Coal mines bore long holes from their roadways to drain gas and water and to relieve rock pressure ahead of the face. The drilling crew needs a tracked drilling machine that one person can drive to the spot, aim, steady and operate from on board, while a helper adds and removes rods by hand.

Roadways are narrow, wet and dusty, and may hold methane, so all electrical equipment must suit Group I mines (IEC 60079). If the power supply or any single line fails, the machine must keep its grip on the string, and the drilling gear must not sink. After a stop, a gas alarm or a power cut, nothing may restart by itself.

The mine supplies 73 mm drill rods in 1.5 m lengths, a trailing cable and water at 6 bar. Holes run to 250 m, where the string weighs about 3 t. The steepest holes are drilled where the roof is locally higher.

| Target or limit | Value |
|---|---|
| Torque on the rod | 3,500 N m |
| Rod speed at light load | at least 170 rpm |
| Thrust / pull | 72 kN / at least 90 kN |
| Feed stroke | at least 1.1 m |
| Hole angle to horizontal | 40° down to 70° up |
| Hole direction | at least 80° to either side |
| Roof height where it must steady itself | 2.5 to 3.2 m |
| Travelling length × width × height | at most 5.5 × 1.3 × 2.3 m |
| Mass | at most 9 t |
| Travel | 1.7 km/h on the level; 15° slopes |
| Supply | 660 or 1,140 V, 55 kW |
| Life of the rotary drive | 5,000 drilling hours |
| Volume | 60 a year |
| Factory cost | at most €130,000 |

**Design reasoning**

**What the hole asks of the machine**

The string sets the loads. It takes 3,500 N m and 72 kN of thrust, and at least 90 kN to pull it back. All of that has to reach the rock through a machine that weighs about 74 kN, so weight alone can't hold it. It must brace itself between floor and roof.

One 55 kW motor has to serve rotation, feed, travel and setting up, though never all at once. Separate electric drives would each need a flameproof housing. I therefore use one flameproof motor with hydraulic pumps. The main pump gives 71 ml × 1,480 rpm = 105 L/min. At 25 MPa that is 44 kW of oil, or about 49 kW at the shaft. A 20 ml auxiliary pump feeds the jacks, positioning cylinders, chuck and clamp.

**Turning and gripping the rod**

A head that screws onto the rod's end must travel further than the 1.5 m rod. That would add some 350 mm to the beam, and steep holes would need almost as much more roof. I choose a hollow spindle with a 76 mm bore and a chuck that lets go and takes a new grip. Its stroke can then be 1,250 mm.

The gears are 17:55 and 17:58, together 11:1. A single stage would need a wheel of 187 teeth. In module 4 that has a radius of 374 mm, and the spindle stands only 270 mm above the carriage's underside. A fixed 107 ml motor would stop at 105 / 0.107 / 11 = 89 rpm, so the motor is variable and reaches 200 rpm.

The chuck's ring piston gives (184² − 116²) × π/4 × 16 MPa = 256 kN. The springs that open it take about 16 kN of that. Through 15° ramps, with a friction of 0.1, each of four jaws presses with about 160 kN. Full torque and full pull together ask 142 kN at the rod's surface, so the teeth need a grip coefficient of 0.22. The drum screws onto the spindle, which keeps the chuck's force out of the bearings.

The clamp at the front works the other way round: disc springs shut it and oil opens it. I estimate 69 kN a jaw. Two vee jaws touch the rod on four lines, so the contact force is 4 × 69/√2 = 195 kN. At a friction of 0.21 that holds 41 kN, against 29 kN of string. To break joints, oil at 10 MPa adds 154 kN a jaw, which raises the hold to 4,800 N m. A valve vents the clamp when the chuck's line falls below 12 MPa. An accumulator keeps the chuck shut while the clamp closes.

**Pointing the beam**

The feed cylinder is 80/45 at 21 MPa. I put its base at the beam's nose, so that the full bore pulls: 105 kN out, 72 kN in. The carriage runs on hardened rails between bronze strips.

Vertical columns could raise the beam, but they need long machined guides. A boom hinged at the front needs flat plates, pins and bushes, and the cost limit decides for it. Two 100/50 cylinders raise it by 45°.

For tilt I compared a worm drive with cylinders on a crank. The pull acts 670 mm above the tilt pin, which makes 70 kN m. With the beam's weight I estimate 81 kN m, while the slew's worm drive gives 20. Two 125/56 cylinders act on a 260 mm crank. A crank keeps half its length as lever over 120° of swing, and I use 119°. At the shortest lever, 130 mm, 81 kN m puts 32 MPa on the rod sides, behind valves set at 35. A bought slewing drive turns everything by 90° each way, and its worm locks itself.

The boom's sides are 50 mm thick. Their top edges dip under the tilt rods and turn up to the eyes on 150 mm radii. I estimate 480 MPa there at full pull. S355 would yield, so the sides are of 450 HB wear steel, which has to be welded with care. Their fatigue life, above all at the welds, isn't shown yet.

The beam also slides 470 mm in its saddle to bring its nose to the rock. The 100/50 slide cylinder gives 124 kN on its weaker side, more than the feed can pull.

**Standing and moving**

Four floor jacks of 110 bore push 199 kN each at 21 MPa. Four roof jacks push 100 kN each. At a friction of 0.2 the caps and feet hold (400 + 474) × 0.2 = 175 kN against the 105 kN pull.

A single-stage roof jack with the same 795 mm travel would need 904 mm of barrel and gland, where two stages shut to 551. The roof jacks are therefore telescopic. Six loose posts of 765 mm lengthen them and travel on the deck.

Turning on the spot sizes the travel drives. With a friction of 0.7, each track needs 0.7 × 73.6 × 1,654 / (4 × 830) = 25.7 kN, or 5.9 kN m at the sprocket. The drives are rated at 6.5. Rolling resistance comes on top and the friction is a guess, so they aren't shown to be strong enough. Stronger ones have to be worked out before release.

**Sixty a year**

This volume and the cost limit rule out dies. Hull, boom, saddle and beam are cut plate, mostly S355, welded. The slewing seats and rail seats carry 2 mm of extra metal and are milled after welding. Only the gear case and its rear housing are cast to shape. They enclose round shafts at odd centres, so they are sand-cast in ductile iron with 1.5° of draft and 3 mm to machine. Barrels, rods, glands and pins are turned. Motors, pumps, valves, tracks, bearings and the slewing drive are bought.

**Hoses, building and service**

Hoses run through the hull and rise through the slewing ring, or climb in one bundle to the saddle. A 1.7 m loop follows slide and feed. Counterbalance valves sit directly on the lift, tilt and slide cylinders, so a burst hose can't drop the beam. Mine water cools the oil, then sprays the rod guide or flushes the hole.

The hull is welded first and the track units bolt on from the sides. The roof jacks and rear floor jacks follow, then power unit and console, turntable, boom and saddle, the front floor jacks, the finished beam, and last the carriage with its head. For service the head lifts off with its foot once its hoses and six bolts are off. The jaw cage draws out forwards once the chuck's nose and eight screws are off.

**Against the brief**

- Torque 3,500 N m: met. The motor needs 317 N m of its theoretical 426 at 25 MPa.
- Rod speed: met. With the motor set to 48 ml, 105 / 0.048 / 11 = 199 rpm, against 170.
- Thrust: missed. The cylinder gives 72 kN, but friction in the carriage's slides takes part of it, and at 70° up some 550 kg of head and carriage take 5 kN more. A 90/45 cylinder must replace it: its 100 kN at 21 MPa leave about 80.
- Pull: missed. 105 kN at the cylinder leaves about 100 with the head's weight against it. The rod runs 405 mm above the cylinder, which presses the carriage's ends onto its strips. At a friction of 0.1 that could take some 15 kN more, which leaves 85. The 90 mm bore, limited to 18 MPa when pulling, gives 115 − 5 − 16 = 94 kN. The friction is a guess, so the pull is to be measured at the rod.
- Feed stroke: met, 1,250 mm against 1,100.
- Hole angle: met by the joints' travel, 48° down to 80° up, the steepest with the beam slewed aside. I estimate that the steepest hole needs 3.57 m of roof, so it can't be drilled under 3.2 m. The buyer has still to say how high the roof is there.
- Direction: met, 90° each way against 80°.
- Roof: met. The caps reach 2,856 mm with two posts and 3,621 with all six, which are fitted by hand.
- Size: met, 4,925 × 1,150 × 2,075 mm within 5,500 × 1,300 × 2,300.
- Mass: about 7,500 kg by estimate, to be weighed.
- Travel: met. One sprocket turn moves 1,418 mm, and 140°/s gives 2.0 km/h against 1.7. A 15° slope asks 2.2 kN m a track before rolling resistance.
- Supply: met. Motor and starter take both voltages. In drilling, the main pump takes 49 of the 55 kW, and the chuck's leak of 4 L/min at 21 MPa another 1.4.
- Rods and water: 73 mm rod passes the 76 mm bore. Flow at 6 bar is to be tested.
- String held, nothing sinks: met on paper for a power cut or a burst hose; the clamp's friction and closing time are to be tested. The chuck's check valve and accumulator sit right on the head's oil distributor, because a pipe from them to the head could break and free the string until the clamp shuts.
- No restart: the stop relay drops out and needs the start button. To be tested.
- One operator on board: all levers stand before the seat; reach and view are to be tried.
- Wet and dust: rods have wipers and slides have scrapers, whose wear is to be tested.
- Group I: flameproof and intrinsically safe units are chosen; the whole is to be certified.
- Life of the rotary drive: I estimate 6,700 h for the front spindle bearing at 72 kN of thrust, to be tested. The gears, their bearings and the rear spindle bearing, which takes the pull, have yet to be worked out for 5,000 h. Where the hole falls and the slides run freely, the new feed puts its full 100 kN on the rod. The bearing would then last only some 2,200 h, so thrust must be held to 72 kN or the bearing be stronger.
- Volume: the processes need no dies, but shop hours for 60 a year have to be worked out.
- Cost: not costed. Welded plate, the pinned boom and bought drives serve it, but release needs a full costing.

Four weak spots can't stay. No interlock makes the operator raise the boom before slewing or sliding back. Valves worked by boom and saddle must block both until the beam is clear; when they must also block lowering has to be worked out. The slewing ring carries an estimated 217 of its 250 kN m. The stronger feed adds to that, so a larger slewing drive has to be worked out. The tilt holds full pull only 3 MPa below its valves' setting, where 1.3 times the load is usual. At 115 kN of pull it needs larger cylinders, to stay under 27 MPa. In the steepest holes that pull runs 1.86 m from the boom's pin. I estimate that it puts 40 MPa on the lift cylinders' rod sides, more than their valves hold, so they must be larger too. A hose joins those rod sides to the valves, so each rod port needs a valve of its own.

The model that follows has none of these changes yet. To do next:

1. Add the interlock. Release waits for it.
2. Settle the feed, then size lift, tilt and slewing drive for it, and work out stronger travel drives. Release waits for these too.
3. Recheck boom (with its fatigue), feed rod, gears and spindle bearings at the new forces, also before release.

design.py (build123d, millimetres) builds the pieces and their assembly, and ends with product, the parts list, where each made piece names the folder of its shop programs. Its other words: bodies: what moves as one, the first standing still; joins: how the copies of a body hold; joints: a tree, each at 0 in the pose drawn; stops: copies that meet at the end of a range; loops: pins that close a linkage; couples: gears, screws, belts and cables; followers: pushed along until they touch; rolls: how it runs on the floor; springs: their two ends; cables: drawn only; order: each copy with the way it comes from, and how far; show: about six seconds of the product at work; along: threaded on before the wire is fixed; in_place: wound, tied or threaded where it sits; carries: the load of its use; yearly: how many are made in a year; spec: the ratings, loads, sizes and flows of such a product; drives: what moves each axis; tools: tool points with their payload; unit: two parts of one bought reducer or screw; tolerances: datums, sizes and fits that matter, by piece. Part 1 of 8:

FILE: design.py
"""Crawler-mounted hydraulic rotary drill for coal mine roadways.

x runs from the deck's front face to the rear. Slew, boom, saddle, beam, carriage and spindle follow one another.
Sizes on the beam are (u, y, w): along it, across it and above it, from the tilt pin.
"""
import math

from build123d import *


UP, DOWN, FRONT, REAR = Vector(0, 0, 1), Vector(0, 0, -1), Vector(-1, 0, 0), Vector(1, 0, 0)
LEFT, RIGHT = Vector(0, -1, 0), Vector(0, 1, 0)
SIDES = (-1, 1)


def both(size, middle=0):
    return middle - size, middle + size


def grid(xs, ys):
    return [(x, y) for x in xs for y in ys]


def row(first, pitch, count):
    return [first + k * pitch for k in range(count)]


def polar(radius, angle, centre=(0, 0)):
    return centre[0] + radius * math.cos(math.radians(angle)), centre[1] + radius * math.sin(math.radians(angle))


def circle(radius, count, first=0, centre=(0, 0)):
    return [polar(radius, angle, centre) for angle in row(first, 360 / count, count)]


def square(half, centre=(0, 0)):
    return grid(both(half, centre[0]), both(half, centre[1]))


# ---- Stock, screws and fits. Cap screws are class 12.9, all others 10.9, and each is set with threadlocker
SHEET, THIN, SKIN, WEB, PLATE, HEAVY, THICK = 3, 6, 12, 15, 20, 25, 40
CLEAR = {3: 3.4, 4: 4.5, 6: 6.6, 8: 9, 10: 11, 12: 13.5, 16: 17.5, 20: 22}  # ISO 273
HEX_HEAD = {8: (13, 5.3), 10: (16, 6.4), 12: (18, 7.5), 16: (24, 10), 20: (30, 12.5)}  # ISO 4017
CAP_HEAD = {3: (5.5, 2.5), 4: (7, 3), 6: (10, 5), 8: (13, 6), 10: (16, 8), 12: (18, 10), 16: (24, 14), 20: (30, 17)}  # ISO 4762
PLAY, TIGHT, WELD_GAP, SEAT_FIT = 0.1, 0.1, 0.4, 0.015  # on the diameter; the gear shafts' bearing seats are m5
BEND_R, GASKET_T, GASKET_SET, END_PLAY, SEAL_LAND = 14, 2, 1.7, 0.5, 6
TOOLING_HOLE = 9  # holds wide pieces on the mill's table
FACING = 2  # milled off a seat once its frame is welded
PORT, SPOT_D, SPOT, OIL_WAY = 16, 23, 2, 7  # ISO 9974 port, M16 x 1.5, with its spot face
GREASE_WAY = 4.2
SPANNER_HOLE, SPANNER_ANGLES, FLAT_L = (8.5, 8), row(60, 120, 3), 15  # for pin spanners to DIN 1810 B and DIN 3116, and the length of a rod's flats

# ---- Deck and hull
DECK_L, DECK_Y, DECK_Z = 4050, 550, 650
UNDER_DECK, INSIDE_Y, DECK_END = DECK_Z - PLATE, DECK_Y - SKIN, DECK_L - SKIN
SKIRT_Z, ARCH_Z, ARCH_X, UNDERCUT_X, TAIL_Z = 385, 585, (450, 2720), 3650, 505
HULL_Y, HULL_Z, HULL_SLOPE_X = 280, 226, 3200
HULL_IN = HULL_Y - PLATE
HULL_NOSE = [(SKIN, ARCH_Z), (SKIN, 296), (SKIN + 70, HULL_Z)]
HULL_NOSE_R = 36
HULL_SLOPE = math.degrees(math.atan2(TAIL_Z - HULL_Z, DECK_END - HULL_SLOPE_X))
BULKHEAD_X, HOSE_RUN_Z, HOSE_DIP = (410, 1140, 2070, 2700), 410, 75  # the hoses dip under the slew floor
OUTRIGGER_X = BULKHEAD_X[0]  # with the front skirt, it boxes in the front jacks
BELLY_SCREWS = grid(row(150, 650, 4), both(HULL_Y - PLATE / 2))
ROOF_HOSE_HOLE, FLOOR_HOSE_HOLE, PILLAR_HOSE_HOLE, WATER_HOLE, HULL_HOLE = (105, 200), (220, 318), (2875, 308), (200, 110), (230, 490)
BOOM_HOSE_WELL, DESK_HOSE_WELL, INLET_HOLE, INLET_HULL_HOLE, EARTH_STUD = (1690, 190), (3280, 98), (4000, -455), (3600, 540), (2735, -140)
DESK_WELL_WAYS = [(DESK_HOSE_WELL[0] + x, DESK_HOSE_WELL[1] + y) for y in row(-34, 17, 5) for x in row(-35, 14, 6)]

# ---- Tracks
TRACK_Y, TRACK_W, WHEEL_Z, IDLER_X, SPROCKET_X = 415, 250, 275, 756, 2410  # the idler has 55 of recoil to the first roller
CHAIN_PITCH, CHAIN_BUSH, LINKS, SPROCKET_TEETH, SPROCKET_D = 135, 36, 35, 21, 499
LINK_RAIL, LINK_SHOE, SHOE_T, GROUSER_H = 39, 32, 6, 8  # from a link's pin line in to its rail and out to its shoe
LINK_TURN = 2 * 360 / SPROCKET_TEETH  # a link is the chord over two teeth
CHAIN_R = CHAIN_PITCH / 2 / math.sin(math.radians(LINK_TURN / 2))
CHORD_R = CHAIN_R * math.cos(math.radians(LINK_TURN / 2))  # a wrapped link's pin line: the two teeth under its shoe clear it by 3
RAIL_R, IDLER_R = round(CHAIN_R) - LINK_RAIL, round(CHORD_R - LINK_RAIL, 1)
FRAME_X, FRAME_Z, FRAME_HALF = (658, 2100), (142, 425), 115
FRAME_IN, FRAME_OUT = TRACK_Y - FRAME_HALF, TRACK_Y + FRAME_HALF + WEB
ROLLER_R = 60
TOP_ROLLER = (1515, WHEEL_Z + RAIL_R - ROLLER_R)
ROLLERS = [*grid(row(1025, 245, 5), [WHEEL_Z - RAIL_R + ROLLER_R]), TOP_ROLLER]
FRAME_BOLTS = grid(row(830, 390, 4), (265, 360)) + grid(both(190, SPROCKET_X), (262, 325))  # the last four stand round the final drive
EAR_X, EAR_HALF, EAR_Z = row(990, 525, 3), 75, 447  # the frame's ears, bolted to the hull from outside
EAR_BOLTS = [at for x in EAR_X for at in grid(both(EAR_HALF, x), [EAR_Z])]
DRIVE_BOLTS, SPROCKET_BOLTS = circle(118, 8), circle(135, 8)
YOKE_X, SPRING_SEAT_X, YOKE_HALF = IDLER_X + 255, 1480, 35
GUIDE_ZS = both(YOKE_HALF + END_PLAY + PLATE / 2, WHEEL_Z)
HATCH, HATCH_SCREWS = (1397, 285), grid([0], both(58))
LASHING_X, LASHING_Z = (1080, 1958), 325

# ---- Cylinders: bore, outside diameter and rod
JACK, BOOM_RAM, BEAM_RAM, TILT_RAM = (110, 130, 80), (100, 120, 50), (80, 100, 50), (125, 145, 56)  # jacks; lift and slide; face prop; tilt
BASE_T, SPIGOT, PISTON_L, GLAND_T, GLAND_LAP, GLAND_WALL, RECESS = 30, 4, 45, 60, 37, 8, 5
SEAL_W, SEAL_H, PISTON_SEAL_Z, GLAND_PORT_Z, O_RING_Z, BOLT_SEAT = 8, 5, 18, 12, 7, 21
RING_W, BAND_W, RING_H, RING_Z, BAND_ZS, RING_GAP = 15, 10, 1.5, 22, (4, 30), 0.3  # guide rings and piston bands keep the metals apart
WIPER_W, WIPER_H, WIPER_BACK, SEAL_BACK = 5, 4, 8, 20  # wiper and seal start so far behind a gland's mouth
LEAD_D, LEAD_L, ROD_PILOT, ROOT_FACE = 4, 6, 6, 2  # lead-ins for the seals to ISO 5597, and the land under a barrel's weld bevel
BONDED_T, BASE_RELIEF, ROD_RELIEF = 1.5, 1.5, 1  # the reliefs lead the oil to a piston at the end of its stroke
SQUEEZE = 0.8  # seals are drawn free, so far into what they run on
BACK_UP_T, TILT_LEAD = 1.5, 6.5  # the tilt gland's back-up ring, and the 17 degree lead-in for its O-ring
TIMING = 1  # a gland's shim is picked from 0.1 to 2.1 in steps of 0.05, so that the tight gland's port lines up with the base's
PISTON_THREAD, PISTON_NECK, FACE_SEAL, ROD_FLATS, TILT_FLATS = (33, 42), (30, 34.8, 4.5), (28, 2.3), 41, 50
ROD_THREAD, TILT_THREAD, TILT_NECK, TILT_GLAND, TILT_GLAND_L = (36, 34), (42, 42), (39, 43.8, 4.5), (133, 24), 48  # threads of 2 mm pitch and their lengths
PIN_D, BUSH_D, EYE_W, EYE_R, EYE_NECK, ROD_NECK, EYE_GAP = 50, 60, 50, 50, 60, 85, 2
BIG_PIN_D, BIG_BUSH_D, BIG_EYE_W, BIG_EYE_R, BIG_EYE_NECK, BIG_ROD_NECK = 70, 80, 70, 65, 80, 100  # the tilt's pins and eyes
FORK, BIG_FORK = (width / 2 + EYE_GAP + HEAVY / 2 for width in (EYE_W, BIG_EYE_W))  # from an eye's middle to a lug's
BOSS_D, BOSS_L, BOSS_FLOOR = 90, 95, 16  # a stub pin's boss goes through its plate, and is welded on both faces
STUB_L, STUB_HEAD, STUB_EYE = BOSS_L + EYE_W + 2 * EYE_GAP, 11, BOSS_L + EYE_GAP + EYE_W / 2

# ---- Jacks
JACK_Y, ROOF_X, FLOOR_X, PILLAR_X = 450, 105, 320, 2875
JACK_STROKE, RAM_STROKE = 380, 415  # the roof jacks telescope in two stages
FLOOR_GLAND_T, FLOOR_RING_ZS = 150, (RING_Z, 92, 112)  # a long guide takes the drilling's side load
SLEEVE_D, SLEEVE_BORE, SLEEVE_THREAD, STOP_T, NECK_L = 104, 90, 95, 9, 18
ROOF_BARREL_D, COLLAR_D, COLLAR_H = 140, 112, 24  # barrel and both glands are flush, under a small collar
NECK_GROOVE = (92, 96.8, 4.5)
SLEEVE_L = STOP_T + PISTON_L + RAM_STROKE + NECK_L
ROOF_Z, FLOOR_Z, SHELF_Z, ROOF_RAM_L, FLOOR_RAM_L = 375, 1000, 1415, 751, 618
JACK_BOLT, JACK_HOLE, CAP_D, CAP_H, CAP_NUT_D, SOCKET, CAP_SEAT = 66, 150, 220, 85, 112, 10, 34
CAP_RIM, CAP_TIP_D = 10, 80
BALL_D, BALL_Z, BALL_NECK_R, STEM_D, STEM_L, STEM_WAIST, WAIST_W, CAP_THREAD, CAP_HUB, CAP_SWING = 70, 32, 3, 50, 50, 42, 10.4, 90, 8, (-10, 10)
POST_D, POST_L, POST_DIMPLE, POSTS = 70, SHELF_Z - DECK_Z, 3, grid(row(1450, 110, 6), [495])
SPIKES = circle(88, 4, 20)

# ---- Slew, boom and saddle
SLEW_X, SLEW_FLOOR_Z, SLEW_H, WORM_X, WORM_Z = 700, 538, 120, 375, 58
SLEW_D, SLEW_RING_D, SLEW_RACE, SLEW_FOOT = 730, 670, 560, 510  # the slew drive's housing, worm wheel, raceway and mounting face
SEAT_T, TABLE_Z = THICK - FACING, SLEW_FLOOR_Z + SLEW_H
TABLE_TOP = TABLE_Z + SEAT_T
FLOOR_SEAT, TABLE_SEAT, SEAT_SCREWS = (400, SLEW_FOOT + 0.4), (SLEW_RACE - 10, SLEW_RING_D + 0.4), circle(165, 4, 45)
SLEW_BOLTS, SLEW_HOSE_HOLE = circle(232, 24, 7.5), (WORM_X, 135)
TABLE_BOLTS = [polar(310, s * a) for s in SIDES for a in (*row(5, 9, 6), 105, *row(135, 10, 5))]  # clear of towers and lift lugs
TABLE_EDGE = (-372, 273), (-150, 355)  # the flank of the turntable that meets the slew stop; its corner passes the jacks by 13
TOWER_X, TOWER_TIE_X, TOWER_TIE_Z = 338, 353, 860
MANIFOLD_AT, MANIFOLD_SCREWS, MANIFOLD_INLETS, MANIFOLD_OUTLETS = (395, 815), grid([-15], both(90)), row(-60, 20, 4), row(-85, 58, 4)
BOOM_PIN, TILT_PIN, LIFT_FOOT, LIFT_EYE, TILT_FOOT = (330, 980), (1520, 1050), (715, 750), (1365, 845), (460, 970)
BOOM_IN, BOOM_T, BOOM_TOP, TILT_Y, TUBE_D = 170, 50, 905, 85, 120
BOOM_KNEES, BOOM_KNEE_R = (1335, 640), 150  # where the top edge turns up to the eyes
BOOM_WEB_X, BOOM_WEB_Z, TOP_WEB_Z, TOP_WEB_SLOPE = 690, 738, 830, 10  # the top web lies under the tilt cylinders' swing
BOOM_Y, TOWER_Y, LIFT_Y = BOOM_IN + BOOM_T, BOOM_IN + BOSS_L - HEAVY, BOOM_IN + STUB_EYE
CRANK_YS = [*both(BIG_FORK, -TILT_Y), *both(BIG_FORK, TILT_Y)]
PITCH = 2.5  # the beam's nose is down by this angle
CRANK_R, CRANK_ANGLE = 260, -34  # the tilt cylinders' lever is 130 or more over the whole range
SLEW_RANGE, LIFT_RANGE, TILT_RANGE = (-90, 90), (0, 45), (-1, 118)  # over the floor the beam points from -48 to +80, the steepest slewed aside at a lift of 35
CRANK_PIN = polar(CRANK_R, CRANK_ANGLE, TILT_PIN)
LIFT_SHUT, LIFT_STROKE, TILT_SHUT, TILT_STROKE = 656, 350, 831, 449
SADDLE_U, SADDLE_W, RIB_U, SLING_HOLE = -190, 70, (-400, -265, -130), (-195, 15)
SADDLE_TOP = SADDLE_W + THICK
BRACKET_U, BRACKET_Y, BRACKET_W, BRACKET_R, BRACKET_T = (-545, 145), (238, 294), -78, 145, 10  # the ribbed brackets beside the boom's head
BRACKET_RIBS, BRACKET_BOLTS = row(-345, 135, 4), grid((-520, -455, -390, *row(-277, 135, 3), 115), [272])

# ---- Beam and carriage
BEAM_U, BEAM_W, BEAM_Y, CARRIER_U, CARRIER_W = (-2075, 1165), (125, 360), 150, -1555, 420
BEAM_IN = BEAM_Y - WEB
RAIL_Y, RAIL_U, RAIL_B, RAIL_H, RAIL_SCREW_Y = 175, (-1460, 940), 85, 30, 122
RAIL_SCREWS = row(RAIL_U[0] + 138, 118, 19)
SLIDE_RAIL_U, SLIDE_RAIL_W, SLIDE_RAIL_H = (-1000, 200), 120, 50
PLUG_WELD, PLUG_WELDS = 26, grid(row(SLIDE_RAIL_U[0] + 40, 70, 17), [SLIDE_RAIL_W + 32])  # they hold the slide rails from inside the beam
RAIL_SEAT_T = HEAVY - FACING
KEEPER_L, KEEPER_B, KEEPER_Y, SHIM, STRIP_T, STRIP_Y, SCRAPER_T = 670, 40, 202, 0.5, 10, 164.5, 10
KEEPER_BOLTS, NIPPLES, STRIP_SCREWS, SCRAPER_SCREWS = row(-300, 60, 4) + row(120, 60, 4), both(210), row(-240, 240, 3), both(10)
SADDLE_KEEPER_H, CARRIAGE_KEEPER_H, SLIDE_HALF, LIP_B = SLIDE_RAIL_H + 2 * STRIP_T, RAIL_H + 2 * STRIP_T, KEEPER_Y + KEEPER_B / 2, 70
GIB_T, GIB_FACE, GIB_SCREWS, SCRAPER_GAP = 6, KEEPER_Y - RAIL_Y - PLAY, (-270, -150, 150, 270), 0.2
SADDLE_SCREWS, SADDLE_NIPPLES, SADDLE_BOLT_W = row(-210, 140, 4), both(150), SADDLE_TOP + SADDLE_KEEPER_H + SHIM + PLATE
THROUGH_BOLTS, TAP_BOLTS = KEEPER_BOLTS[:4], KEEPER_BOLTS[4:]  # the boom's eye leaves no room for nuts under the saddle's rear
GIB_SHIM, GIB_DOG = 0.8, 3  # behind each saddle gib, and how far its set screws reach into it
CARRIAGE_U, CARRIAGE_W = -350, BEAM_W[1] + RAIL_H + STRIP_T
FEED_W, FEED_LUG_U, FEED_RANGE, DIAPHRAGM_U = 265, -110, (-830, 420), (-1300, -640, 300)
FEED_BOLTS, GUSSET_Y = square(22), 70
PROP_Y, SLIDE_Y = -230, -235
SLIDE_U, SLIDE_W, SLIDE_STROKE = (235, 1070), 195, 470
SLIDE_EAR, SLIDE_EAR_ROOT_R = 75, 100  # the saddle's ear round the slide cylinder's pin
PROP_W, PROP_STROKE, PROP_ROD_L, PROP_BOLT = 240, 450, 575, 30
NOSE_U, PROP_SHELF_W, PROP_SHELF_Y, HOSE_BLOCK_U = BEAM_U[0] - HEAVY, 165, -285, -1760
HOSE_BLOCK_SCREWS, SHELF_RIB_U = both(30), (-1990, -1880)
BEAM_DRAINS = grid((-2000, -1150, -550, 450), [60])
NOSE_GUARD_W, NOSE_GUARD_BOLTS = (345, CARRIER_W + HEAVY), grid(both(110), [380])
NOSE_RING, SIDE_RING, RING_BOSS_L = (120, 195), (-1436, -215, 168), 40
HOOP_U, HOOP_OUT = (-280, -345), 90  # the hose guides on the far side of saddle and carriage
SWIVEL_AT, SWIVEL_INLET = (-95, 268), 95  # where the flushing swivel is parked on the carriage's far side

# ---- Rod guide and clamp
AXIS_W, ROD_D = 670, 73  # for 73 mm drill rod
FRONT_SHIM = 2  # changed at fitting for one that brings guide and clamp in line with the spindle
FRONT_W = CARRIER_W + HEAVY + FRONT_SHIM + PLATE
FRONT_BOLTS = grid((-2040, -1890, -1590), both(150))
GUIDE_U, GUIDE_T, GUIDE_R, GUIDE_BORE, GUIDE_BOLTS = -1995, 100, 120, 100, circle(100, 6, 90)
GUIDE_SLOT, GUIDE_SLOT_AT = (10, 36, 12), (-148, -22)  # takes a pinch bar, to shift the guide into line
CLAMP_U, CLAMP_L, CLAMP_Y, CLAMP_FOOT_Y, CLAMP_POT_L = -1725, 200, 125, 100, 120
CLAMP_WINDOW, CLAMP_SIDE_W = (80, 57), 103
CLAMP_BOLTS, CLAMP_PINS, CLAMP_BOSS, CLAMP_DRAIN = square(78), grid(both(65), [-150]), (118, 12), (0, -49)
PLUNGER_D, CLAMP_BORE, CLAMP_FLOOR, JAW_Y, CLAMP_STROKE, PACK_L, JAW_BOLT_Z = 70, 140, 20, 75, 4, 56, 41
BOOST_PORT_Z, COVER_SEAL = CLAMP_POT_L - 22, (146, 2.3)
JAW_BITE = 1.5  # without a rod, each jaw shuts so much further
VEE_HALF, VEE_L, VEE_FLOOR, VEE_SOCKET, GRIPPER_H, GRIPPER_Z = 54, 70, 42, (40, 6), 10, both(14)
VEE_TIP, VEE_SCREW, VEE_CHAMFER = 18, (12, 25), 12  # the screw's hole ends short of the vee; the chamfers clear the housing's welds

# ---- Rotary head: places along the beam, and (y, w) about the spindle
NOSE_END, DRUM_U, SHOULDER_U, HUB_U, BARREL_U = -758, -710, -565, -465, -540
CASE_U, CASE_FLOOR_U, REAR_U, SPINDLE_END = (-438, -270), -388, -55, -15
REAR_FACE_U = CASE_U[1] + THICK
SPINDLE_D, SPINDLE_BORE, CHUCK_SEAT, HUB_D, DRUM_D, DRUM_BORE = 100, 76, 116, 150, 210, 184
MAIN_BEARING, TAIL_BEARING, SHAFT_BEARING, INPUT_BEARING = (100, 180, 49), (100, 150, 32), (35, 80, 31), (55, 90, 18)  # 32220, 32020, NJ2307, NJ1011
MAIN_CUP, MAIN_SHOULDER, MAIN_CAGE, MAIN_ABUTMENT, SHAFT_SHOULDER = 39, 160, 172, 114, 66  # the 32220's cup width, and what it and an NJ2307 ask of their neighbours
MAIN_SEAT, TAIL_SEAT, SHAFT_SEAT, SHAFT_FLOAT = MAIN_BEARING[1] - 0.05, TAIL_BEARING[1] - 0.05, SHAFT_BEARING[1], 0.4  # P7 and H7, and the gear shafts' end float
ABUTMENT_D, CAGE_ROOM = 109, 7  # what a 32020 allows at its small end
CONE_SEAT, SPINDLE_SEAT, LIP_SEAT, LAY_SEAT = SPINDLE_D + 0.02, SPINDLE_D - 0.01, 95, 45.07  # m5 under the 32220, h6, h11 and u6
FRONT_BEARING_U, INPUT_BEARING_U, BULL_U, STAGE_U, KEY_U, LAY_KEY_U = -444, -426, (-384, -314), -312, -351, -291
DRUM_THREAD, DRUM_THREAD_U, HUB_END, SPACER_U, DRUM_LOCK_U = 110, -482, -451, FRONT_BEARING_U - 5, -459  # M110 x 2
DRUM_SEAT = DRUM_THREAD - 0.01
PINION_TEETH, FIRST_STAGE, SECOND_STAGE, BACKLASH = 17, (3, 55), (4, 58), 0.2  # module and teeth, 11:1 in all
LAY_ANGLE, INPUT_ANGLE = 30, 104
LAY_AT = polar(SECOND_STAGE[0] * (PINION_TEETH + SECOND_STAGE[1]) / 2, LAY_ANGLE)
INPUT_AT = polar(FIRST_STAGE[0] * (PINION_TEETH + FIRST_STAGE[1]) / 2, INPUT_ANGLE, LAY_AT)
DRAFT, CAST_STOCK, CASE_PAD, BARREL_PAD, BARREL_SIDE, MOTOR_FLAT, MOTOR_FLAT_ANGLE = 1.5, 3, 165, 125, 126, 109, 60
CASE_OUTSIDE = [(-70, -86, 85), (70, -86, 85), (*LAY_AT, 120), (*INPUT_AT, 99), (-50, 125, 100)]
CASE_RIB, CASE_STEP, CASE_STEP_U = [(-160, 12, 11), (-130, 12, 15)], [(-52, 95, 108), (-50, 125, 110)], -375
CASE_INSIDE = [(0, 0, 128), (*LAY_AT, 93), (*INPUT_AT, 72), (-50, 125, 73)]
CASE_SCREWS = [(0, -148), (112, -122), (215, 8), (227, 120), (153, 250), (58, 254), (-106, 192), (-140, -10), (-112, -122)]
CASE_DOWELS, REAR_DOWELS, CASE_SEAL = grid(both(136), [-75]), grid(both(104), [-20]), (110, 130, 12)
SIDE_PLUG = (-146, -70, -372)  # drains the case when the beam's nose is down
PLUG_SEAT, PLUG_SEAT_L = (-150, -5), 86  # the flat that is milled round it
OIL_FILLER, OIL_LEVEL, OIL_DRAIN, SUMP = (-50, 170), (195, 60), (52, -124), (24, 12)  # filled to the level plug, both stages dip at any tilt
REAR_BOLTS = [(-92, -72), (92, -72), (104, 124), (-104, 124)]
REAR_OUTSIDE = [(*REAR_BOLTS[0], 25), (0, 0, 112), (*REAR_BOLTS[1], 25), (*REAR_BOLTS[2], 25), (0, 110, 98), (*REAR_BOLTS[3], 25)]
REAR_INSIDE, REAR_WALL = [(0, 0, 92), (0, 110, 78)], 46
BARREL_BOLTS, MOTOR_BOLTS, END_CAP_SCREWS = [polar(106, a) for a in (-3, 135, 215, 322)], circle(68, 4, INPUT_ANGLE - 45), circle(86, 6)
ADAPTER_T, MOTOR_PILOT, MOTOR_HALF, FLANGE_BOLTS = THICK, (160, 14), 95, circle(100, 4, MOTOR_FLAT_ANGLE - 45)  # ISO 3019-2 flange 160 B4
CASE_PILOT, ADAPTER_SEAT, MOTOR_SHAFT, MOTOR_KEY = 100, 13, (40, 68), 12  # keyed shaft to DIN 6885
JAW_U, JAW_FOOT_L, JAW_T, JAW_R, JAW_FLUTE, JAW_ANGLES, JAW_SPRING_R = -657, 32, 19.6, 38, (8, 3), row(0, 90, 4), (43, 63)
JAW_FEET = both(26, JAW_U)
JAW_WINDOW = (JAW_T + 2 * PLAY, JAW_FOOT_L + 6 * PLAY)
CAGE_CORNERS, SPINDLE_CORNERS = (grid(both(JAW_T / 2 - 2), us) for us in (both(JAW_FOOT_L / 2 - 2, JAW_FEET[0]), [JAW_FEET[1] + JAW_FOOT_L / 2 - 2]))  # drilled reliefs
CAGE_U = (DRUM_U - 3, JAW_FEET[1] - JAW_WINDOW[1] / 2)
NOSE_D, NOSE_HUB, NOSE_THREAD, NOSE_LAP, NIPPLE_R = 208, (98, 10), 198, 24, 84  # the nose screws onto the drum with M198 x 2
CAGE_DOWELS, CAGE_SCREWS = circle(48, 4, 45), [at for a in both(19, 45) for at in circle(48, 4, a)]
WEDGE_ANGLE, WEDGE_R, WEDGE_U, WEDGE_STROKE, WEDGE_SLOT = 15, 57, -595, 15, 20  # 4 of jaw travel; the springs free it up to a friction of 0.29
RETURN_SPRINGS, RETURN_SEAT_U, RETURN_SPRING = circle(75, 8, 22.5), -594, (24, 4.5)
OIL_WAY_U, OIL_WAY_R, HUB_SEAL_U, WEDGE_SEAL_U, DRUM_SEAL_U, LIP_SEAL_Z = -502, 65, (BARREL_U, HUB_U - 12), -582, SHOULDER_U + 16, 25
FLOAT_D, FLOAT_L, FLOAT_GAP, FLOAT_SEALS, FLOAT_PEG_U, LEAK_AT = 180, 42, 0.05, both(8, OIL_WAY_U), OIL_WAY_U - 16, (-34, -479)
MOTOR_PORTS = (-15, 45)
FRONT_LEG_BOLTS, REAR_LEG_BOLTS = grid([-505], both(38)), grid(both(28, -335), both(48))
LEG_BOLT_SEAT = (34, 6)  # counterbores under the head's foot
CHUCK_VALVE_SCREWS, CHUCK_VALVE_PORTS, CHUCK_VALVE_W = grid([0], both(32)), both(20), 60
FOOT_BOLTS = grid((-570, -400, -260), both(135))
FOOT_DOWELS, LEG_DOWELS = grid([-490], both(135)), grid([-335], both(78))

# ---- Console, power unit and seat
PILLAR_HALF, PILLAR_Y, PILLAR_Z = 125, (345, DECK_Y - SHEET), 1547
PILLAR_FRONT, PILLAR_REAR = both(PILLAR_HALF, PILLAR_X)
CHEEK_X = both(PILLAR_HALF - WEB / 2, PILLAR_X)
DESK_X, DESK_Z = 3340, 1410
COVER_SCREW_X, COVER_SCREW_Z, LID_SCREW_Y = (*CHEEK_X, DESK_X - WEB / 2), row(820, 220, 3), both(60)
PANEL_Z, PANEL_H, PANEL_HALF, PANEL_LEAN, PANEL_FOOT, TIE_X, TIE_Z = 1345, 165, 410, 15, 6, PILLAR_FRONT + 30, 1315
HOOD_OUT, HOOD_Z = polar(PANEL_H, 90 - PANEL_LEAN, (PANEL_FOOT, PANEL_Z))
PANEL_SCREWS, GAUGES = grid(both(PANEL_HALF - WEB / 2), (50, 125)), grid(row(-284, 98, 3), [80])
LAMP_Y, SENSOR_Y, GAUGE_SCREWS = both(230), 0, grid([0], both(38))
PILOT_AT, PILOT_SCREWS, LEVER_Y, LEVER_Z, LEVER_THROW = [(3200, -465), (3200, -345)], grid(both(78), [0]), both(22), 60, 43
BANK_AT, BANK_SCREWS, BANK_SECTIONS = (3250, 110), grid([0], both(355)), row(-307.5, 41, 16)
FILTER_AT, FILTER_SCREWS = (3095, 200), grid([0], both(105))
DESK_STOP, DESK_START, FRONT_STOP = (3070, -230), (3130, -160), (195, -215)
DUMP_AT, DUMP_SIZE, DUMP_SCREWS, DUMP_PORTS = (3125, -13), (90, 100, 50), grid([0], both(38)), grid(both(20), both(20.5))
BOX_AT, BOX_SIZE, BOX_FLOOR, BOX_WALL, BOX_GLAND_Z = (-405, 1055), (100, 250, 45), 8, 12, 27
BOX_SCREWS, BOX_LID_SCREWS, BOX_GLANDS, LID_HOLE = grid([0], both(85)), grid(both(43), both(118)), row(-22, 22, 3), 22
BOARD_SIZE, BOARD_SCREWS, BOARD_TERMINALS, SPACER_L = (64, 100, 1.6), grid(both(27), both(45)), grid(row(-25.5, 11.5, 5), [-34]), 6
MOTOR_AT = (2630, 200, DECK_Z + 250)  # flange face of an IEC 250M motor
MOTOR_FEET, BELL_BOLTS, PUMP_BOLTS, BELL_L, PUMP_L = grid((-168, -517), both(203)), circle(250, 8, 22.5), circle(100, 4, 45), 250, 260
MOTOR_FLANGE_T, MOTOR_FLANGE_HOLE = 22, 18.5  # IEC 60072 flange FF500, with eight plain holes
AUX_BOLTS, AUX_SIZE = grid(both(53), [0]), (84, 110, 165)  # SAE A flange
VALVE_AT, VALVE_SIZE, VALVE_Z = (2203, -330), (474, 240, 200), 755
STAND_X, STAND_SCREWS, VALVE_PORTS = both(180), both(70), [(-180, -75), (-100, 75), (10, -25), (90, 25), (195, -75), (195, 75)]
STAND = [(-50, THIN), (42, THIN), (42, VALVE_Z - DECK_Z - THIN), (-16, VALVE_Z - DECK_Z - THIN)]
STAND_FOOT, STAND_FEET, STAND_L = -33, both(140), 320
LIMIT_VALVES = grid(row(-150, 100, 3), (60, 130))  # one for each port of feed and travel
TRAVEL_PORTS = grid(row(-48, 32, 4), [100])
COOLER_AT, COOLER_SCREWS, COOLER_PORTS, COOLER_END = (1850, -325), grid([0], both(182)), grid([0], (70, 22)), 120
STARTER_AT, STARTER_SCREWS, STARTER_GLANDS = (3030, -105), grid(both(255), both(120)), grid([-40], row(-100, 70, 3))
TANK_AT, TANK_HALF, TANK_H = (3710, 230), 290, 560  # 180 litres
TANK_WALL = [(-TANK_HALF, -TANK_HALF), (TANK_HALF, -TANK_HALF), (TANK_HALF, TANK_HALF + THIN)]
TANK_SCREWS, MANHOLE, TANK_PORTS = grid(both(TANK_HALF + 24), both(200)), (80, 0), grid([-200], row(-180, 120, 4))
MANHOLE_SCREWS, DRAIN_PORTS = circle(165, 6), row(-60, 24, 6)
SUCTION_AT, SUCTION_THREAD, SUCTION_BOSS, COCK_L = (288, 780), 60, (85, 22), 80
DRAIN_H, DRAIN_THREAD, DRAIN_BOSS = 28, 22, (38, 12)  # over the tank's floor, for a DIN 908 plug M22 x 1.5
SEAT_AT, SEAT_Z, SEAT_BOLT = (3830, -320), 1000, 70
CUSHION_X, CUSHION_Y, CUSHION_SCREWS = (-280, 90), 200, grid((-230, 50), both(150))
GUARD_Z, GUARD_RIB_Y, GUARD_RIB_Z, INLET_AT = 1335, (-525, -95), 900, (INLET_HOLE[1], 705)
SUPPLY_AT, SUPPLY_D, SUPPLY_BOLTS = (STARTER_AT[1] - 60, DECK_Z + 110), 120, square(60)
GUARD = [(DECK_END + 100, DECK_Y - THIN), (DECK_END + THIN, DECK_Y - THIN), (DECK_END + THIN, THIN - DECK_Y), (DECK_END + 100, THIN - DECK_Y)]
BACKREST_Z, BACKREST_HALF, STAY_Y, STAY_Z, STAY_T, KNOB_AT = (1095, 1515), 215, both(185), (1140, 1290), 30, (190, 1492)


# ======================================================================== Sketches and features

TOP, BOTTOM = (Align.CENTER, Align.CENTER, Align.MAX), (Align.CENTER, Align.CENTER, Align.MIN)


def aim(way, x=0, y=0, z=0):
    """A place whose z points that way; its y is up, if it can be."""
    return Location(Plane((x, y, z), x_dir=REAR if way.Z else UP.cross(way), z_dir=way))


def side(y, x=0, z=0):
    """For a plate that stands lengthwise, drawn as seen from the left."""
    return aim(LEFT, x, y, z)


def across(x, y=0, z=0):
    """For a plate that stands crosswise, drawn as seen from the rear."""
    return aim(REAR, x, y, z)


def outward(s, x, y, z):
    """On side s, facing out."""
    return aim(RIGHT * s, x, s * y, z)


def inward(s, x, y, z):
    return aim(LEFT * s, x, s * y, z)


def on(z, points):
    return [Pos(x, y, z) for x, y in points]


def under(z, points):
    return [aim(DOWN, x, y, z) for x, y in points]


def shifted(points, by):
    return [(x + by[0], y + by[1]) for x, y in points]


def mirrored(half):
    return half + [(-c[0], *c[1:]) for c in half[::-1]]


def rect(x0, x1, y0, y1, r=0):
    return [(x0, y0, r), (x1, y0, r), (x1, y1, r), (x0, y1, r)]


def outline(corners, cut=fillet):
    """A polygon of (x, y) or (x, y, size): a corner with a size is rounded, or chamfered."""
    points = [c[:2] for c in corners]
    if sum(a[0] * b[1] - a[1] * b[0] for a, b in zip(points, points[1:] + points[:1])) < 0:
        points.reverse()
    with BuildSketch() as sketch:
        Polygon(*points, align=None)
        for x, y, size in (c for c in corners if len(c) == 3 and c[2]):
            cut(sketch.vertices().sort_by_distance((x, y, 0))[0], size)
    return sketch.sketch


def belt(circles):
    """The outline of a belt laid anticlockwise round circles (x, y, r)."""
    ways = [math.degrees(math.atan2(b[1] - a[1], b[0] - a[0]) - math.acos((a[2] - b[2]) / math.dist(a[:2], b[:2])))
            for a, b in zip(circles, circles[1:] + circles[:1])]
    with BuildSketch() as sketch:
        with BuildLine():
            for k, (a, b) in enumerate(zip(circles, circles[1:] + circles[:1])):
                if a[2]:
                    CenterArc(a[:2], a[2], ways[k - 1], (ways[k] - ways[k - 1]) % 360)
                Line(polar(a[2], ways[k], a), polar(b[2], ways[k], b))
        make_face()
    return sketch.sketch


def disc(d):
    with BuildSketch() as sketch:
        Circle(d / 2)
    return sketch.sketch


def gear_outline(module, teeth):
    """Involute spur teeth of 20 degrees, the first on +x."""
    pitch = module * teeth / 2
    base, root, tip = pitch * math.cos(math.radians(20)), pitch - 1.25 * module, pitch + module

    def involute(r):
        angle = math.acos(min(base / r, 1))
        return math.tan(angle) - angle

    def half(r):
        return math.degrees((math.pi * module / 2 - BACKLASH) / (2 * pitch) + involute(pitch) - involute(r))

    start, foot = max(base, root), half(root) + (base > root)  # a pinion's roots flare by a degree, as the hob leaves them
    radii = [start + (tip - start) * (k / 5) ** 1.5 for k in range(6)]
    with BuildSketch() as sketch:
        with BuildLine():
            for a in row(0, 360 / teeth, teeth):
                for s in SIDES:
                    Spline(*[polar(r, a + s * half(r)) for r in radii])
                    if base > root:
                        Polyline(polar(root, a + s * foot), polar(root + 0.45 * module, a + s * half(base)), polar(base, a + s * half(base)))
                CenterArc((0, 0), tip, a - half(tip), 2 * half(tip))
                CenterArc((0, 0), root, a + foot, 360 / teeth - 2 * foot)
        make_face()
    return sketch.sketch


def plate(thickness, shape, *windows):
    """Extrudes a sketch or a list of corners evenly about z = 0, and cuts the windows out."""
    for k, s in enumerate((shape, *windows)):
        extrude(outline(s) if isinstance(s, list) else s, thickness / 2, both=True, mode=Mode.SUBTRACT if k else Mode.ADD)


def prism(shape, z0, z1, mode=Mode.ADD):
    extrude(Pos(0, 0, z0) * (outline(shape) if isinstance(shape, list) else shape), z1 - z0, dir=UP, mode=mode)


def turned(*corners, mode=Mode.ADD):
    """Revolves a half section of (diameter, z) or (diameter, z, chamfer) about z."""
    revolve((Plane.XZ * outline([(c[0] / 2, *c[1:]) for c in corners], chamfer)).faces(), Axis.Z, mode=mode)


def groove(d, root, z, width):
    """The corners of a groove in a half section, from z upward."""
    return [(d, z), (root, z), (root, z + width), (d, z + width)]


def ring(bore, d, z0, z1, edge=0):
    turned((bore, z0, edge), (d, z0, edge), (d, z1, edge), (bore, z1, edge))


def folded(thickness, path, radius, width):
    """A strip along its inside face, which turns left at each bend."""
    normals = [(Vector(b) - Vector(a)).normalized().cross(UP) for a, b in zip(path, path[1:])]
    mitres = [(m + n) / (1 + m.dot(n)) * thickness for m, n in zip(normals[:1] + normals, normals + normals[-1:])]
    bent = [0, *[1] * (len(path) - 2), 0]
    inside = [(x, y, b * radius) for (x, y), b in zip(path, bent)]
    outside = [(x + m.X, y + m.Y, b * (radius + thickness)) for (x, y), m, b in zip(path, mitres, bent)]
    plate(width, outside + inside[::-1])


def block(x0, x1, y0, y1, z0, z1, mode=Mode.ADD):
    with Locations(((x0 + x1) / 2, (y0 + y1) / 2, (z0 + z1) / 2)):
        Box(abs(x1 - x0), abs(y1 - y0), abs(z1 - z0), mode=mode)


def boss(d, height, places):
    with Locations(*places):
        Cylinder(d / 2, height, align=BOTTOM)


def bore(d, depth, places):
    """Holes into the faces at those places; one of a screw's own diameter is tapped."""
    with Locations(*places):
        Cylinder(d / 2, depth, align=TOP, mode=Mode.SUBTRACT)


def holes(d, points):
    """Holes right through, along z."""
    with Locations(*points):
        Cylinder(d / 2, 2000, mode=Mode.SUBTRACT)


def oil_port(place, depth=20):
    bore(SPOT_D, SPOT, [place])
    bore(PORT, depth, [place])


def grease_holes(depth, places):
    bore(6, 14, places)
    bore(GREASE_WAY, depth, places)


def radial(angle, r, z):
    return Rot(0, 0, angle) * across(r, 0, z)


def spanner_holes(d, z):
    bore(*SPANNER_HOLE, [radial(a, d / 2, z) for a in SPANNER_ANGLES])


def spanner_flats(width, shoulder):
    for s in SIDES:
        block(s * width / 2, s * width, *both(width), shoulder - FLAT_L, shoulder, Mode.SUBTRACT)


def countersunk(m, depth, places, sunk=0):
    """Holes for ISO 10642 screws."""
    bore(CLEAR[m], depth, places)
    with Locations(*places):
        Cone(m / 2, 1.12 * m + sunk, 0.62 * m + sunk, align=TOP, mode=Mode.SUBTRACT)


def hexagon(flats, z0, z1, mode=Mode.ADD):
    prism(circle(flats / math.sqrt(3), 6), z0, z1, mode)


def keyway(width, length, depth, places):
    for place in places:
        extrude(place * belt([(0, y, width / 2) for y in both((length - width) / 2)]), depth, both=True, mode=Mode.SUBTRACT)


# ======================================================================== Deck and hull

def make_deck():
    jacks = grid((ROOF_X, FLOOR_X, PILLAR_X), both(JACK_Y))
    slew_wells = [Pos(SLEW_X, 0) * disc(SLEW_D + 10), rect(*both(62, SLEW_X + WORM_X), -180, 250, 15)]
    flange_well = rect(*both(32, MOTOR_AT[0]), *both(128, MOTOR_AT[1]), 10)
    hose_wells = [rect(*both(55, BOOM_HOSE_WELL[0]), *both(60, -BOOM_HOSE_WELL[1]), 20), rect(*both(43, DESK_HOSE_WELL[0]), *both(48, DESK_HOSE_WELL[1]), 10),
                  rect(*both(75, VALVE_AT[0]), *both(22, VALVE_AT[1] + TRAVEL_PORTS[0][1]), 10)]
    with BuildPart() as p:
        plate(PLATE, rect(SKIN, DECK_END, *both(INSIDE_Y)), *slew_wells, flange_well, *hose_wells)
        holes(JACK_HOLE, jacks)
        holes(64, [WATER_HOLE, *[(x, s * y) for x, y in (ROOF_HOSE_HOLE, FLOOR_HOSE_HOLE) for s in SIDES]])
        holes(34, [INLET_HOLE, *grid(PILLAR_HOSE_HOLE[:1], both(PILLAR_HOSE_HOLE[1]))])
        holes(8, [EARTH_STUD])
        holes(20, [FRONT_STOP, *shifted(MOTOR_FEET, MOTOR_AT)])
        holes(16, [at for jack in jacks for at in square(JACK_BOLT, jack)])
        holes(12, shifted(COOLER_SCREWS, COOLER_AT) + shifted(STARTER_SCREWS, STARTER_AT) + shifted(TANK_SCREWS, TANK_AT))
        holes(12, square(SEAT_BOLT, SEAT_AT) + shifted(grid(both(STAND_X[1] + STAND_FOOT), STAND_FEET), VALVE_AT))
    return p.part


def make_hull_side():
    drive_notch = [(SPROCKET_X - 150, HULL_Z), (SPROCKET_X - 150, 425, 120), (SPROCKET_X + 150, 425, 120), (SPROCKET_X + 150, HULL_Z)]
    slew_notch = [(SLEW_X + 275, UNDER_DECK), (SLEW_X + 275, SLEW_FLOOR_Z - 5, 25), (SLEW_X - 275, SLEW_FLOOR_Z - 5, 25), (SLEW_X - 275, UNDER_DECK)]
    with BuildPart() as p:
        plate(PLATE, [(SKIN, UNDER_DECK), (*HULL_NOSE[1], HULL_NOSE_R + 4), HULL_NOSE[2], *drive_notch,
                      (HULL_SLOPE_X, HULL_Z), (DECK_END, TAIL_Z), (DECK_END, UNDER_DECK), *slew_notch])
        holes(CLEAR[20], FRAME_BOLTS)
        holes(20, EAR_BOLTS)
        holes(40, [TOP_ROLLER, INLET_HULL_HOLE])
        holes(110, [HULL_HOLE])  # for the jacks' hoses
        bore(10, 28, [aim(LEFT, x, HULL_Z) for x, y in BELLY_SCREWS if y > 0])
    return p.part


def hull_frame(window, top):
    with BuildPart() as p:
        plate(WEB, rect(*both(HULL_IN), HULL_Z + 10, top), rect(*both(170), *window, 40))
    return p.part


def make_slew_bulkhead():
    return hull_frame((272, HOSE_RUN_Z - HOSE_DIP + 35), SLEW_FLOOR_Z - 5)


def make_bulkhead():
    return hull_frame((310, HOSE_RUN_Z + 35), UNDER_DECK)


def slew_floor_blank():
    with BuildPart() as p:
        plate(THICK, rect(BULKHEAD_X[0] + WEB / 2 - SLEW_X, BULKHEAD_X[1] - WEB / 2 - SLEW_X, *both(HULL_IN)))
        holes(240, [(0, 0)])
        holes(70, [SLEW_HOSE_HOLE])
        holes(CLEAR[20], SLEW_BOLTS)
        holes(TOOLING_HOLE, SEAT_SCREWS)
    return p.part


def make_slew_floor():  # the seat that centres the slew drive is milled in the welded hull
    with BuildPart() as p:
        add(slew_floor_blank())
        prism(disc(FLOOR_SEAT[1]) - disc(FLOOR_SEAT[0]), THICK / 2 - FACING, THICK / 2, Mode.SUBTRACT)
    return p.part


def make_skirt():
    arch = [(ARCH_X[0], SKIRT_Z), (ARCH_X[0] + 15, ARCH_Z, 190), (ARCH_X[1] - 15, ARCH_Z, 190), (ARCH_X[1], SKIRT_Z)]
    with BuildPart() as p:
        plate(SKIN, [(0, DECK_Z), (0, SKIRT_Z), *arch, (UNDERCUT_X, SKIRT_Z), (DECK_L, TAIL_Z), (DECK_L, DECK_Z)])
    return p.part


def make_front_skirt():
    half = [(HULL_Y, ARCH_Z), (HULL_Y, SKIRT_Z), (INSIDE_Y, SKIRT_Z), (INSIDE_Y, DECK_Z)]
    with BuildPart() as p:
        plate(SKIN, mirrored(half))
    return p.part


def make_outrigger():
    with BuildPart() as p:
        plate(WEB, rect(HULL_Y, INSIDE_Y, SKIRT_Z, UNDER_DECK))
    return p.part


def make_rear_skirt():
    with BuildPart() as p:
        plate(SKIN, rect(*both(INSIDE_Y), TAIL_Z, DECK_Z))
    return p.part


def make_hull_nose():
    with BuildPart() as p:
        folded(SKIN, HULL_NOSE, HULL_NOSE_R, 2 * HULL_Y)
    return p.part


def make_hull_tail():
    with BuildPart() as p:
        plate(SKIN, rect(0, 870, *both(HULL_Y - 10)))
    return p.part


def make_belly_guard():
    with BuildPart() as p:
        plate(THIN, rect(100, SPROCKET_X - 200, *both(HULL_Y - 0.5), 10))
        for x, y in BELLY_SCREWS:
            prism(belt([(x, y, CLEAR[10] / 2), (x, y * 1.1, CLEAR[10] / 2)]), -THIN, THIN, Mode.SUBTRACT)
    return p.part

# ======================================================================== Track units

def frame_outline():
    (x0, x1), (z0, z1) = FRAME_X, FRAME_Z
    ears = [c for x, z in ROLLERS[:-1] for c in ((x - 34, z0), (x - 16, z - 22, 12), (x + 16, z - 22, 12), (x + 34, z0))]
    return [(x0, z1 - 20), (x0, z0 + 60), (x0 + 110, z0), *ears, (x1, z0), (x1, z1), (x0 + 300, z1)]


def make_outer_frame_plate():
    with BuildPart() as p:
        plate(WEB, frame_outline())
        holes(CLEAR[16], ROLLERS)
        holes(85, [HATCH])
        holes(8, shifted(HATCH_SCREWS, HATCH))
    return p.part


def make_inner_frame_plate():
    drive = (SPROCKET_X, WHEEL_Z)
    with BuildPart() as p:
        plate(PLATE, frame_outline())
        plate(PLATE, belt([(FRAME_X[1], FRAME_Z[0], 0), (*drive, 165), *[(*at, 36) for at in FRAME_BOLTS[-2:]], (*drive, 165), (FRAME_X[1], FRAME_Z[1], 0)]))
        for x in EAR_X:
            plate(PLATE, rect(*both(EAR_HALF + 28, x), WHEEL_Z, EAR_Z + 28, 15))
        holes(200.5, [drive])
        holes(CLEAR[20], EAR_BOLTS)
        holes(CLEAR[16], ROLLERS + shifted(DRIVE_BOLTS, drive))
        holes(20, FRAME_BOLTS)
    return p.part


def make_frame_top():
    with BuildPart() as p:
        plate(SKIN, rect(*both(225), *both(FRAME_HALF)))
    return p.part


def make_idler_guide():
    with BuildPart() as p:
        block(-90, 130, *both(HEAVY / 2), *both(PLATE / 2))
    return p.part


def make_spring_seat():
    with BuildPart() as p:
        plate(PLATE, rect(*both(FRAME_HALF), *both(52)))
        holes(CLEAR[20], [(0, 0)])
    return p.part


def make_tensioner_hatch():
    with BuildPart() as p:
        plate(SHEET, disc(145))
        holes(CLEAR[8], HATCH_SCREWS)
    return p.part


def make_sprocket():  # every second gap takes a bush
    seat = CHAIN_BUSH / 2 + 0.5
    gaps = [belt([(*polar(CHAIN_R + 0.4, a), seat), (*polar(CHAIN_R + 40, a), seat + 16)]) for a in row(0, 360 / SPROCKET_TEETH, SPROCKET_TEETH)]
    with BuildPart() as p:
        plate(HEAVY, disc(SPROCKET_D), *gaps)
        holes(230.4, [(0, 0)])
        holes(CLEAR[16], SPROCKET_BOLTS)
    return p.part


def chain_pins():
    """Anticlockwise from behind the sprocket. On both wheels they lie on the pitch circle."""
    half = (SPROCKET_X - IDLER_X) / 2
    rear = [polar(CHAIN_R, a, (half, 0)) for a in row(0, LINK_TURN, 3)]
    front = [polar(CHAIN_R, a, (-half, 0)) for a in row(180 - 2.5 * LINK_TURN, LINK_TURN, 3)]
    first, count = rear[-1][0] - math.sqrt(CHAIN_PITCH ** 2 - (CHAIN_R - rear[-1][1]) ** 2), (LINKS + 1) // 2 - len(rear + front)
    upper = rear + grid(row(first, (front[0][0] - first) / count, count), [CHAIN_R]) + front
    return [Vector(at) for at in upper + [(x, -y) for x, y in upper[:0:-1]]]


def make_track():
    """A closed chain of equal, rigid links, each with two rails, a bush and a triple-grouser shoe."""
    pins, back = chain_pins(), LINK_SHOE + SHOE_T
    links = [Location(Plane((a + b) / 2, x_dir=a - b, z_dir=UP)) for a, b in zip(pins, pins[1:] + pins[:1])]
    rail = outline(mirrored([(52, -LINK_RAIL), (CHAIN_PITCH / 2 + 22, -14), (CHAIN_PITCH / 2 + 22, 13), (52, LINK_SHOE + 1)]))
    grousers = [c for x in row(-46, 46, 3) for c in ((x - 11, back), (x - 7, back + GROUSER_H), (x + 7, back + GROUSER_H), (x + 11, back))]
    shoe = outline([(-65, LINK_SHOE), (-65, back), *grousers, (65, back), (65, LINK_SHOE)])
    with BuildPart() as p:
        boss(CHAIN_BUSH, 112, [Pos(at.X, at.Y, -56) for at in pins])
        extrude([(link * Pos(0, 0, z) * rail).face() for link in links for z in both(35)], 15, both=True)
        extrude([(link * shoe).face() for link in links], TRACK_W / 2, both=True)
    return p.part


def make_track_roller():
    half = [(90, 19), (2 * ROLLER_R, 19), (2 * ROLLER_R, 58), (136, 60), (136, 70), (80, 78), (40, 78)]
    with BuildPart() as p:
        turned(*half, *[(d, -z) for d, z in half[::-1]])
    return p.part


def make_roller_shaft():
    half = [(40 - PLAY, 78.2), (56, 78.2), (56, FRAME_HALF), (16, FRAME_HALF), (16, 83), (0, 83)]
    with BuildPart() as p:
        turned(*half, *[(d, -z) for d, z in half[::-1]])
    return p.part


def make_idler():
    half = [(2 * IDLER_R + 28, 15), (2 * IDLER_R, 18), (2 * IDLER_R, 50), (320, 50), (300, 15), (120, 15), (100, 60), (50, 60)]
    with BuildPart() as p:
        turned(*half, *[(d, -z) for d, z in half[::-1]])
    return p.part


def make_idler_yoke():
    length, half = YOKE_X - IDLER_X, FRAME_HALF - 1
    with BuildPart() as p:
        plate(2 * YOKE_HALF, [(-55, -half), (length, -half, 30), (length, half, 30), (-55, half),
                              (-55, 60.2), (length - 35, 60.2, 10), (length - 35, -60.2, 10), (-55, -60.2)])
        boss(50 - PLAY, 130, [side(65)])
        bore(20, 35, [across(length)])
    return p.part


def make_track_tensioner():
    """Recoil spring, drawn coil by coil, on a grease cylinder"""
    length = SPRING_SEAT_X - YOKE_X
    with BuildPart() as p:
        turned((0, -25), (20, -25), (20, 0), (108, 0), (108, 14), (66, 14), (66, 266), (108, 266), (108, 280),
               (80, 280), (80, length), (20, length), (20, length - 30), (0, length - 30))
        with Locations(*[(0, 0, z) for z in row(28, 32, 8)]):
            Torus(42, 12)
    return p.part


def make_travel_motor():
    with BuildPart() as p:
        turned((0, -140), (170, -140, 8), (170, -PLATE), (200, -PLATE, 1), (200, 0), (270, 0), (270, 26), (150 - PLAY, 26), (150 - PLAY, 190), (0, 190))
        block(*both(60), *both(45), -185, -140)
        holes(16, DRIVE_BOLTS)
    return p.part


def make_travel_hub():
    seat = FRAME_HALF - HEAVY / 2
    with BuildPart() as p:
        turned((150, 26.2), (215, 26.2), (230, 50), (230, seat - 25), (305, seat - 25), (305, seat), (230, seat), (230, 215, 8),
               (180, 215), (180, 222), (0, 222), (0, 190.2), (150, 190.2))
        holes(16, SPROCKET_BOLTS)
    return p.part


def make_lashing_ring():
    with BuildPart() as p:
        with BuildSketch(Plane.XY.offset(12)) as path:
            with Locations((0, -62)):
                SlotOverall(135, 88, rotation=90)
        with BuildSketch(Plane.XZ.offset(62), mode=Mode.PRIVATE) as bar:
            with Locations((44, 12)):
                Circle(10)
        sweep(bar.sketch, path.sketch.face().outer_wire())
        extrude(across(0) * outline([(-30, 0), (26, 0), (26, 30, 20), (-30, 30, 20)]), 28, both=True)
    return p.part


# ======================================================================== Cylinders and jacks
# z = 0 is the closed end of the barrel

def barrel_length(stroke):
    return SPIGOT + PISTON_L + stroke


def rod_length(shut, necks=EYE_NECK + ROD_NECK):
    return shut - necks - BASE_T - SPIGOT - PISTON_L + RECESS


LIFT_ROD_L, SLIDE_ROD_L, TILT_ROD_L = rod_length(LIFT_SHUT), rod_length(SLIDE_U[1] - SLIDE_U[0]), rod_length(TILT_SHUT, BIG_EYE_NECK + BIG_ROD_NECK)
TILT_BARREL_L = barrel_length(TILT_STROKE) + TILT_GLAND_L


def weld_bevel(inside, d):
    """A barrel's closed end, bevelled through its wall for a butt weld that the base's spigot backs."""
    return [(inside, 0), (inside + 2 * ROOT_FACE, 0), (d, (d - inside) / 2 - ROOT_FACE)]


def barrel(size, stroke, *waist):
    """Its open end has a thread of 2 mm pitch for the gland, and a nose with an O-ring groove."""
    (inside, d, _), end = size, barrel_length(stroke)
    nose = d - 4 - PLAY
    with BuildPart() as p:
        turned(*weld_bevel(inside, d), *waist, (d, end - 14, 1.5), (nose, end - 14), *groove(nose, d - 9, end - O_RING_Z - 2, 4),
               (nose, end - TIMING, 1), (inside + LEAD_D, end - TIMING), (inside, end - TIMING - LEAD_L))
    return p.part


def cylinder_base(size):
    inside, d, _ = size
    with BuildPart() as p:
        turned((0, -BASE_T), (d, -BASE_T, 2), (d, 0), (inside - WELD_GAP, 0), (inside - WELD_GAP, SPIGOT, 1),
               (inside - 20, SPIGOT), (inside - 20, SPIGOT - BASE_RELIEF), (0, SPIGOT - BASE_RELIEF))
        oil_port(across(d / 2, 0, -BASE_T / 2))
        bore(OIL_WAY, 36, [across(d / 2, 0, -BASE_T / 2)])
        bore(OIL_WAY, SPIGOT + BASE_T / 2 + 5, [Pos(d / 2 - 30, 0, SPIGOT)])
    return p.part
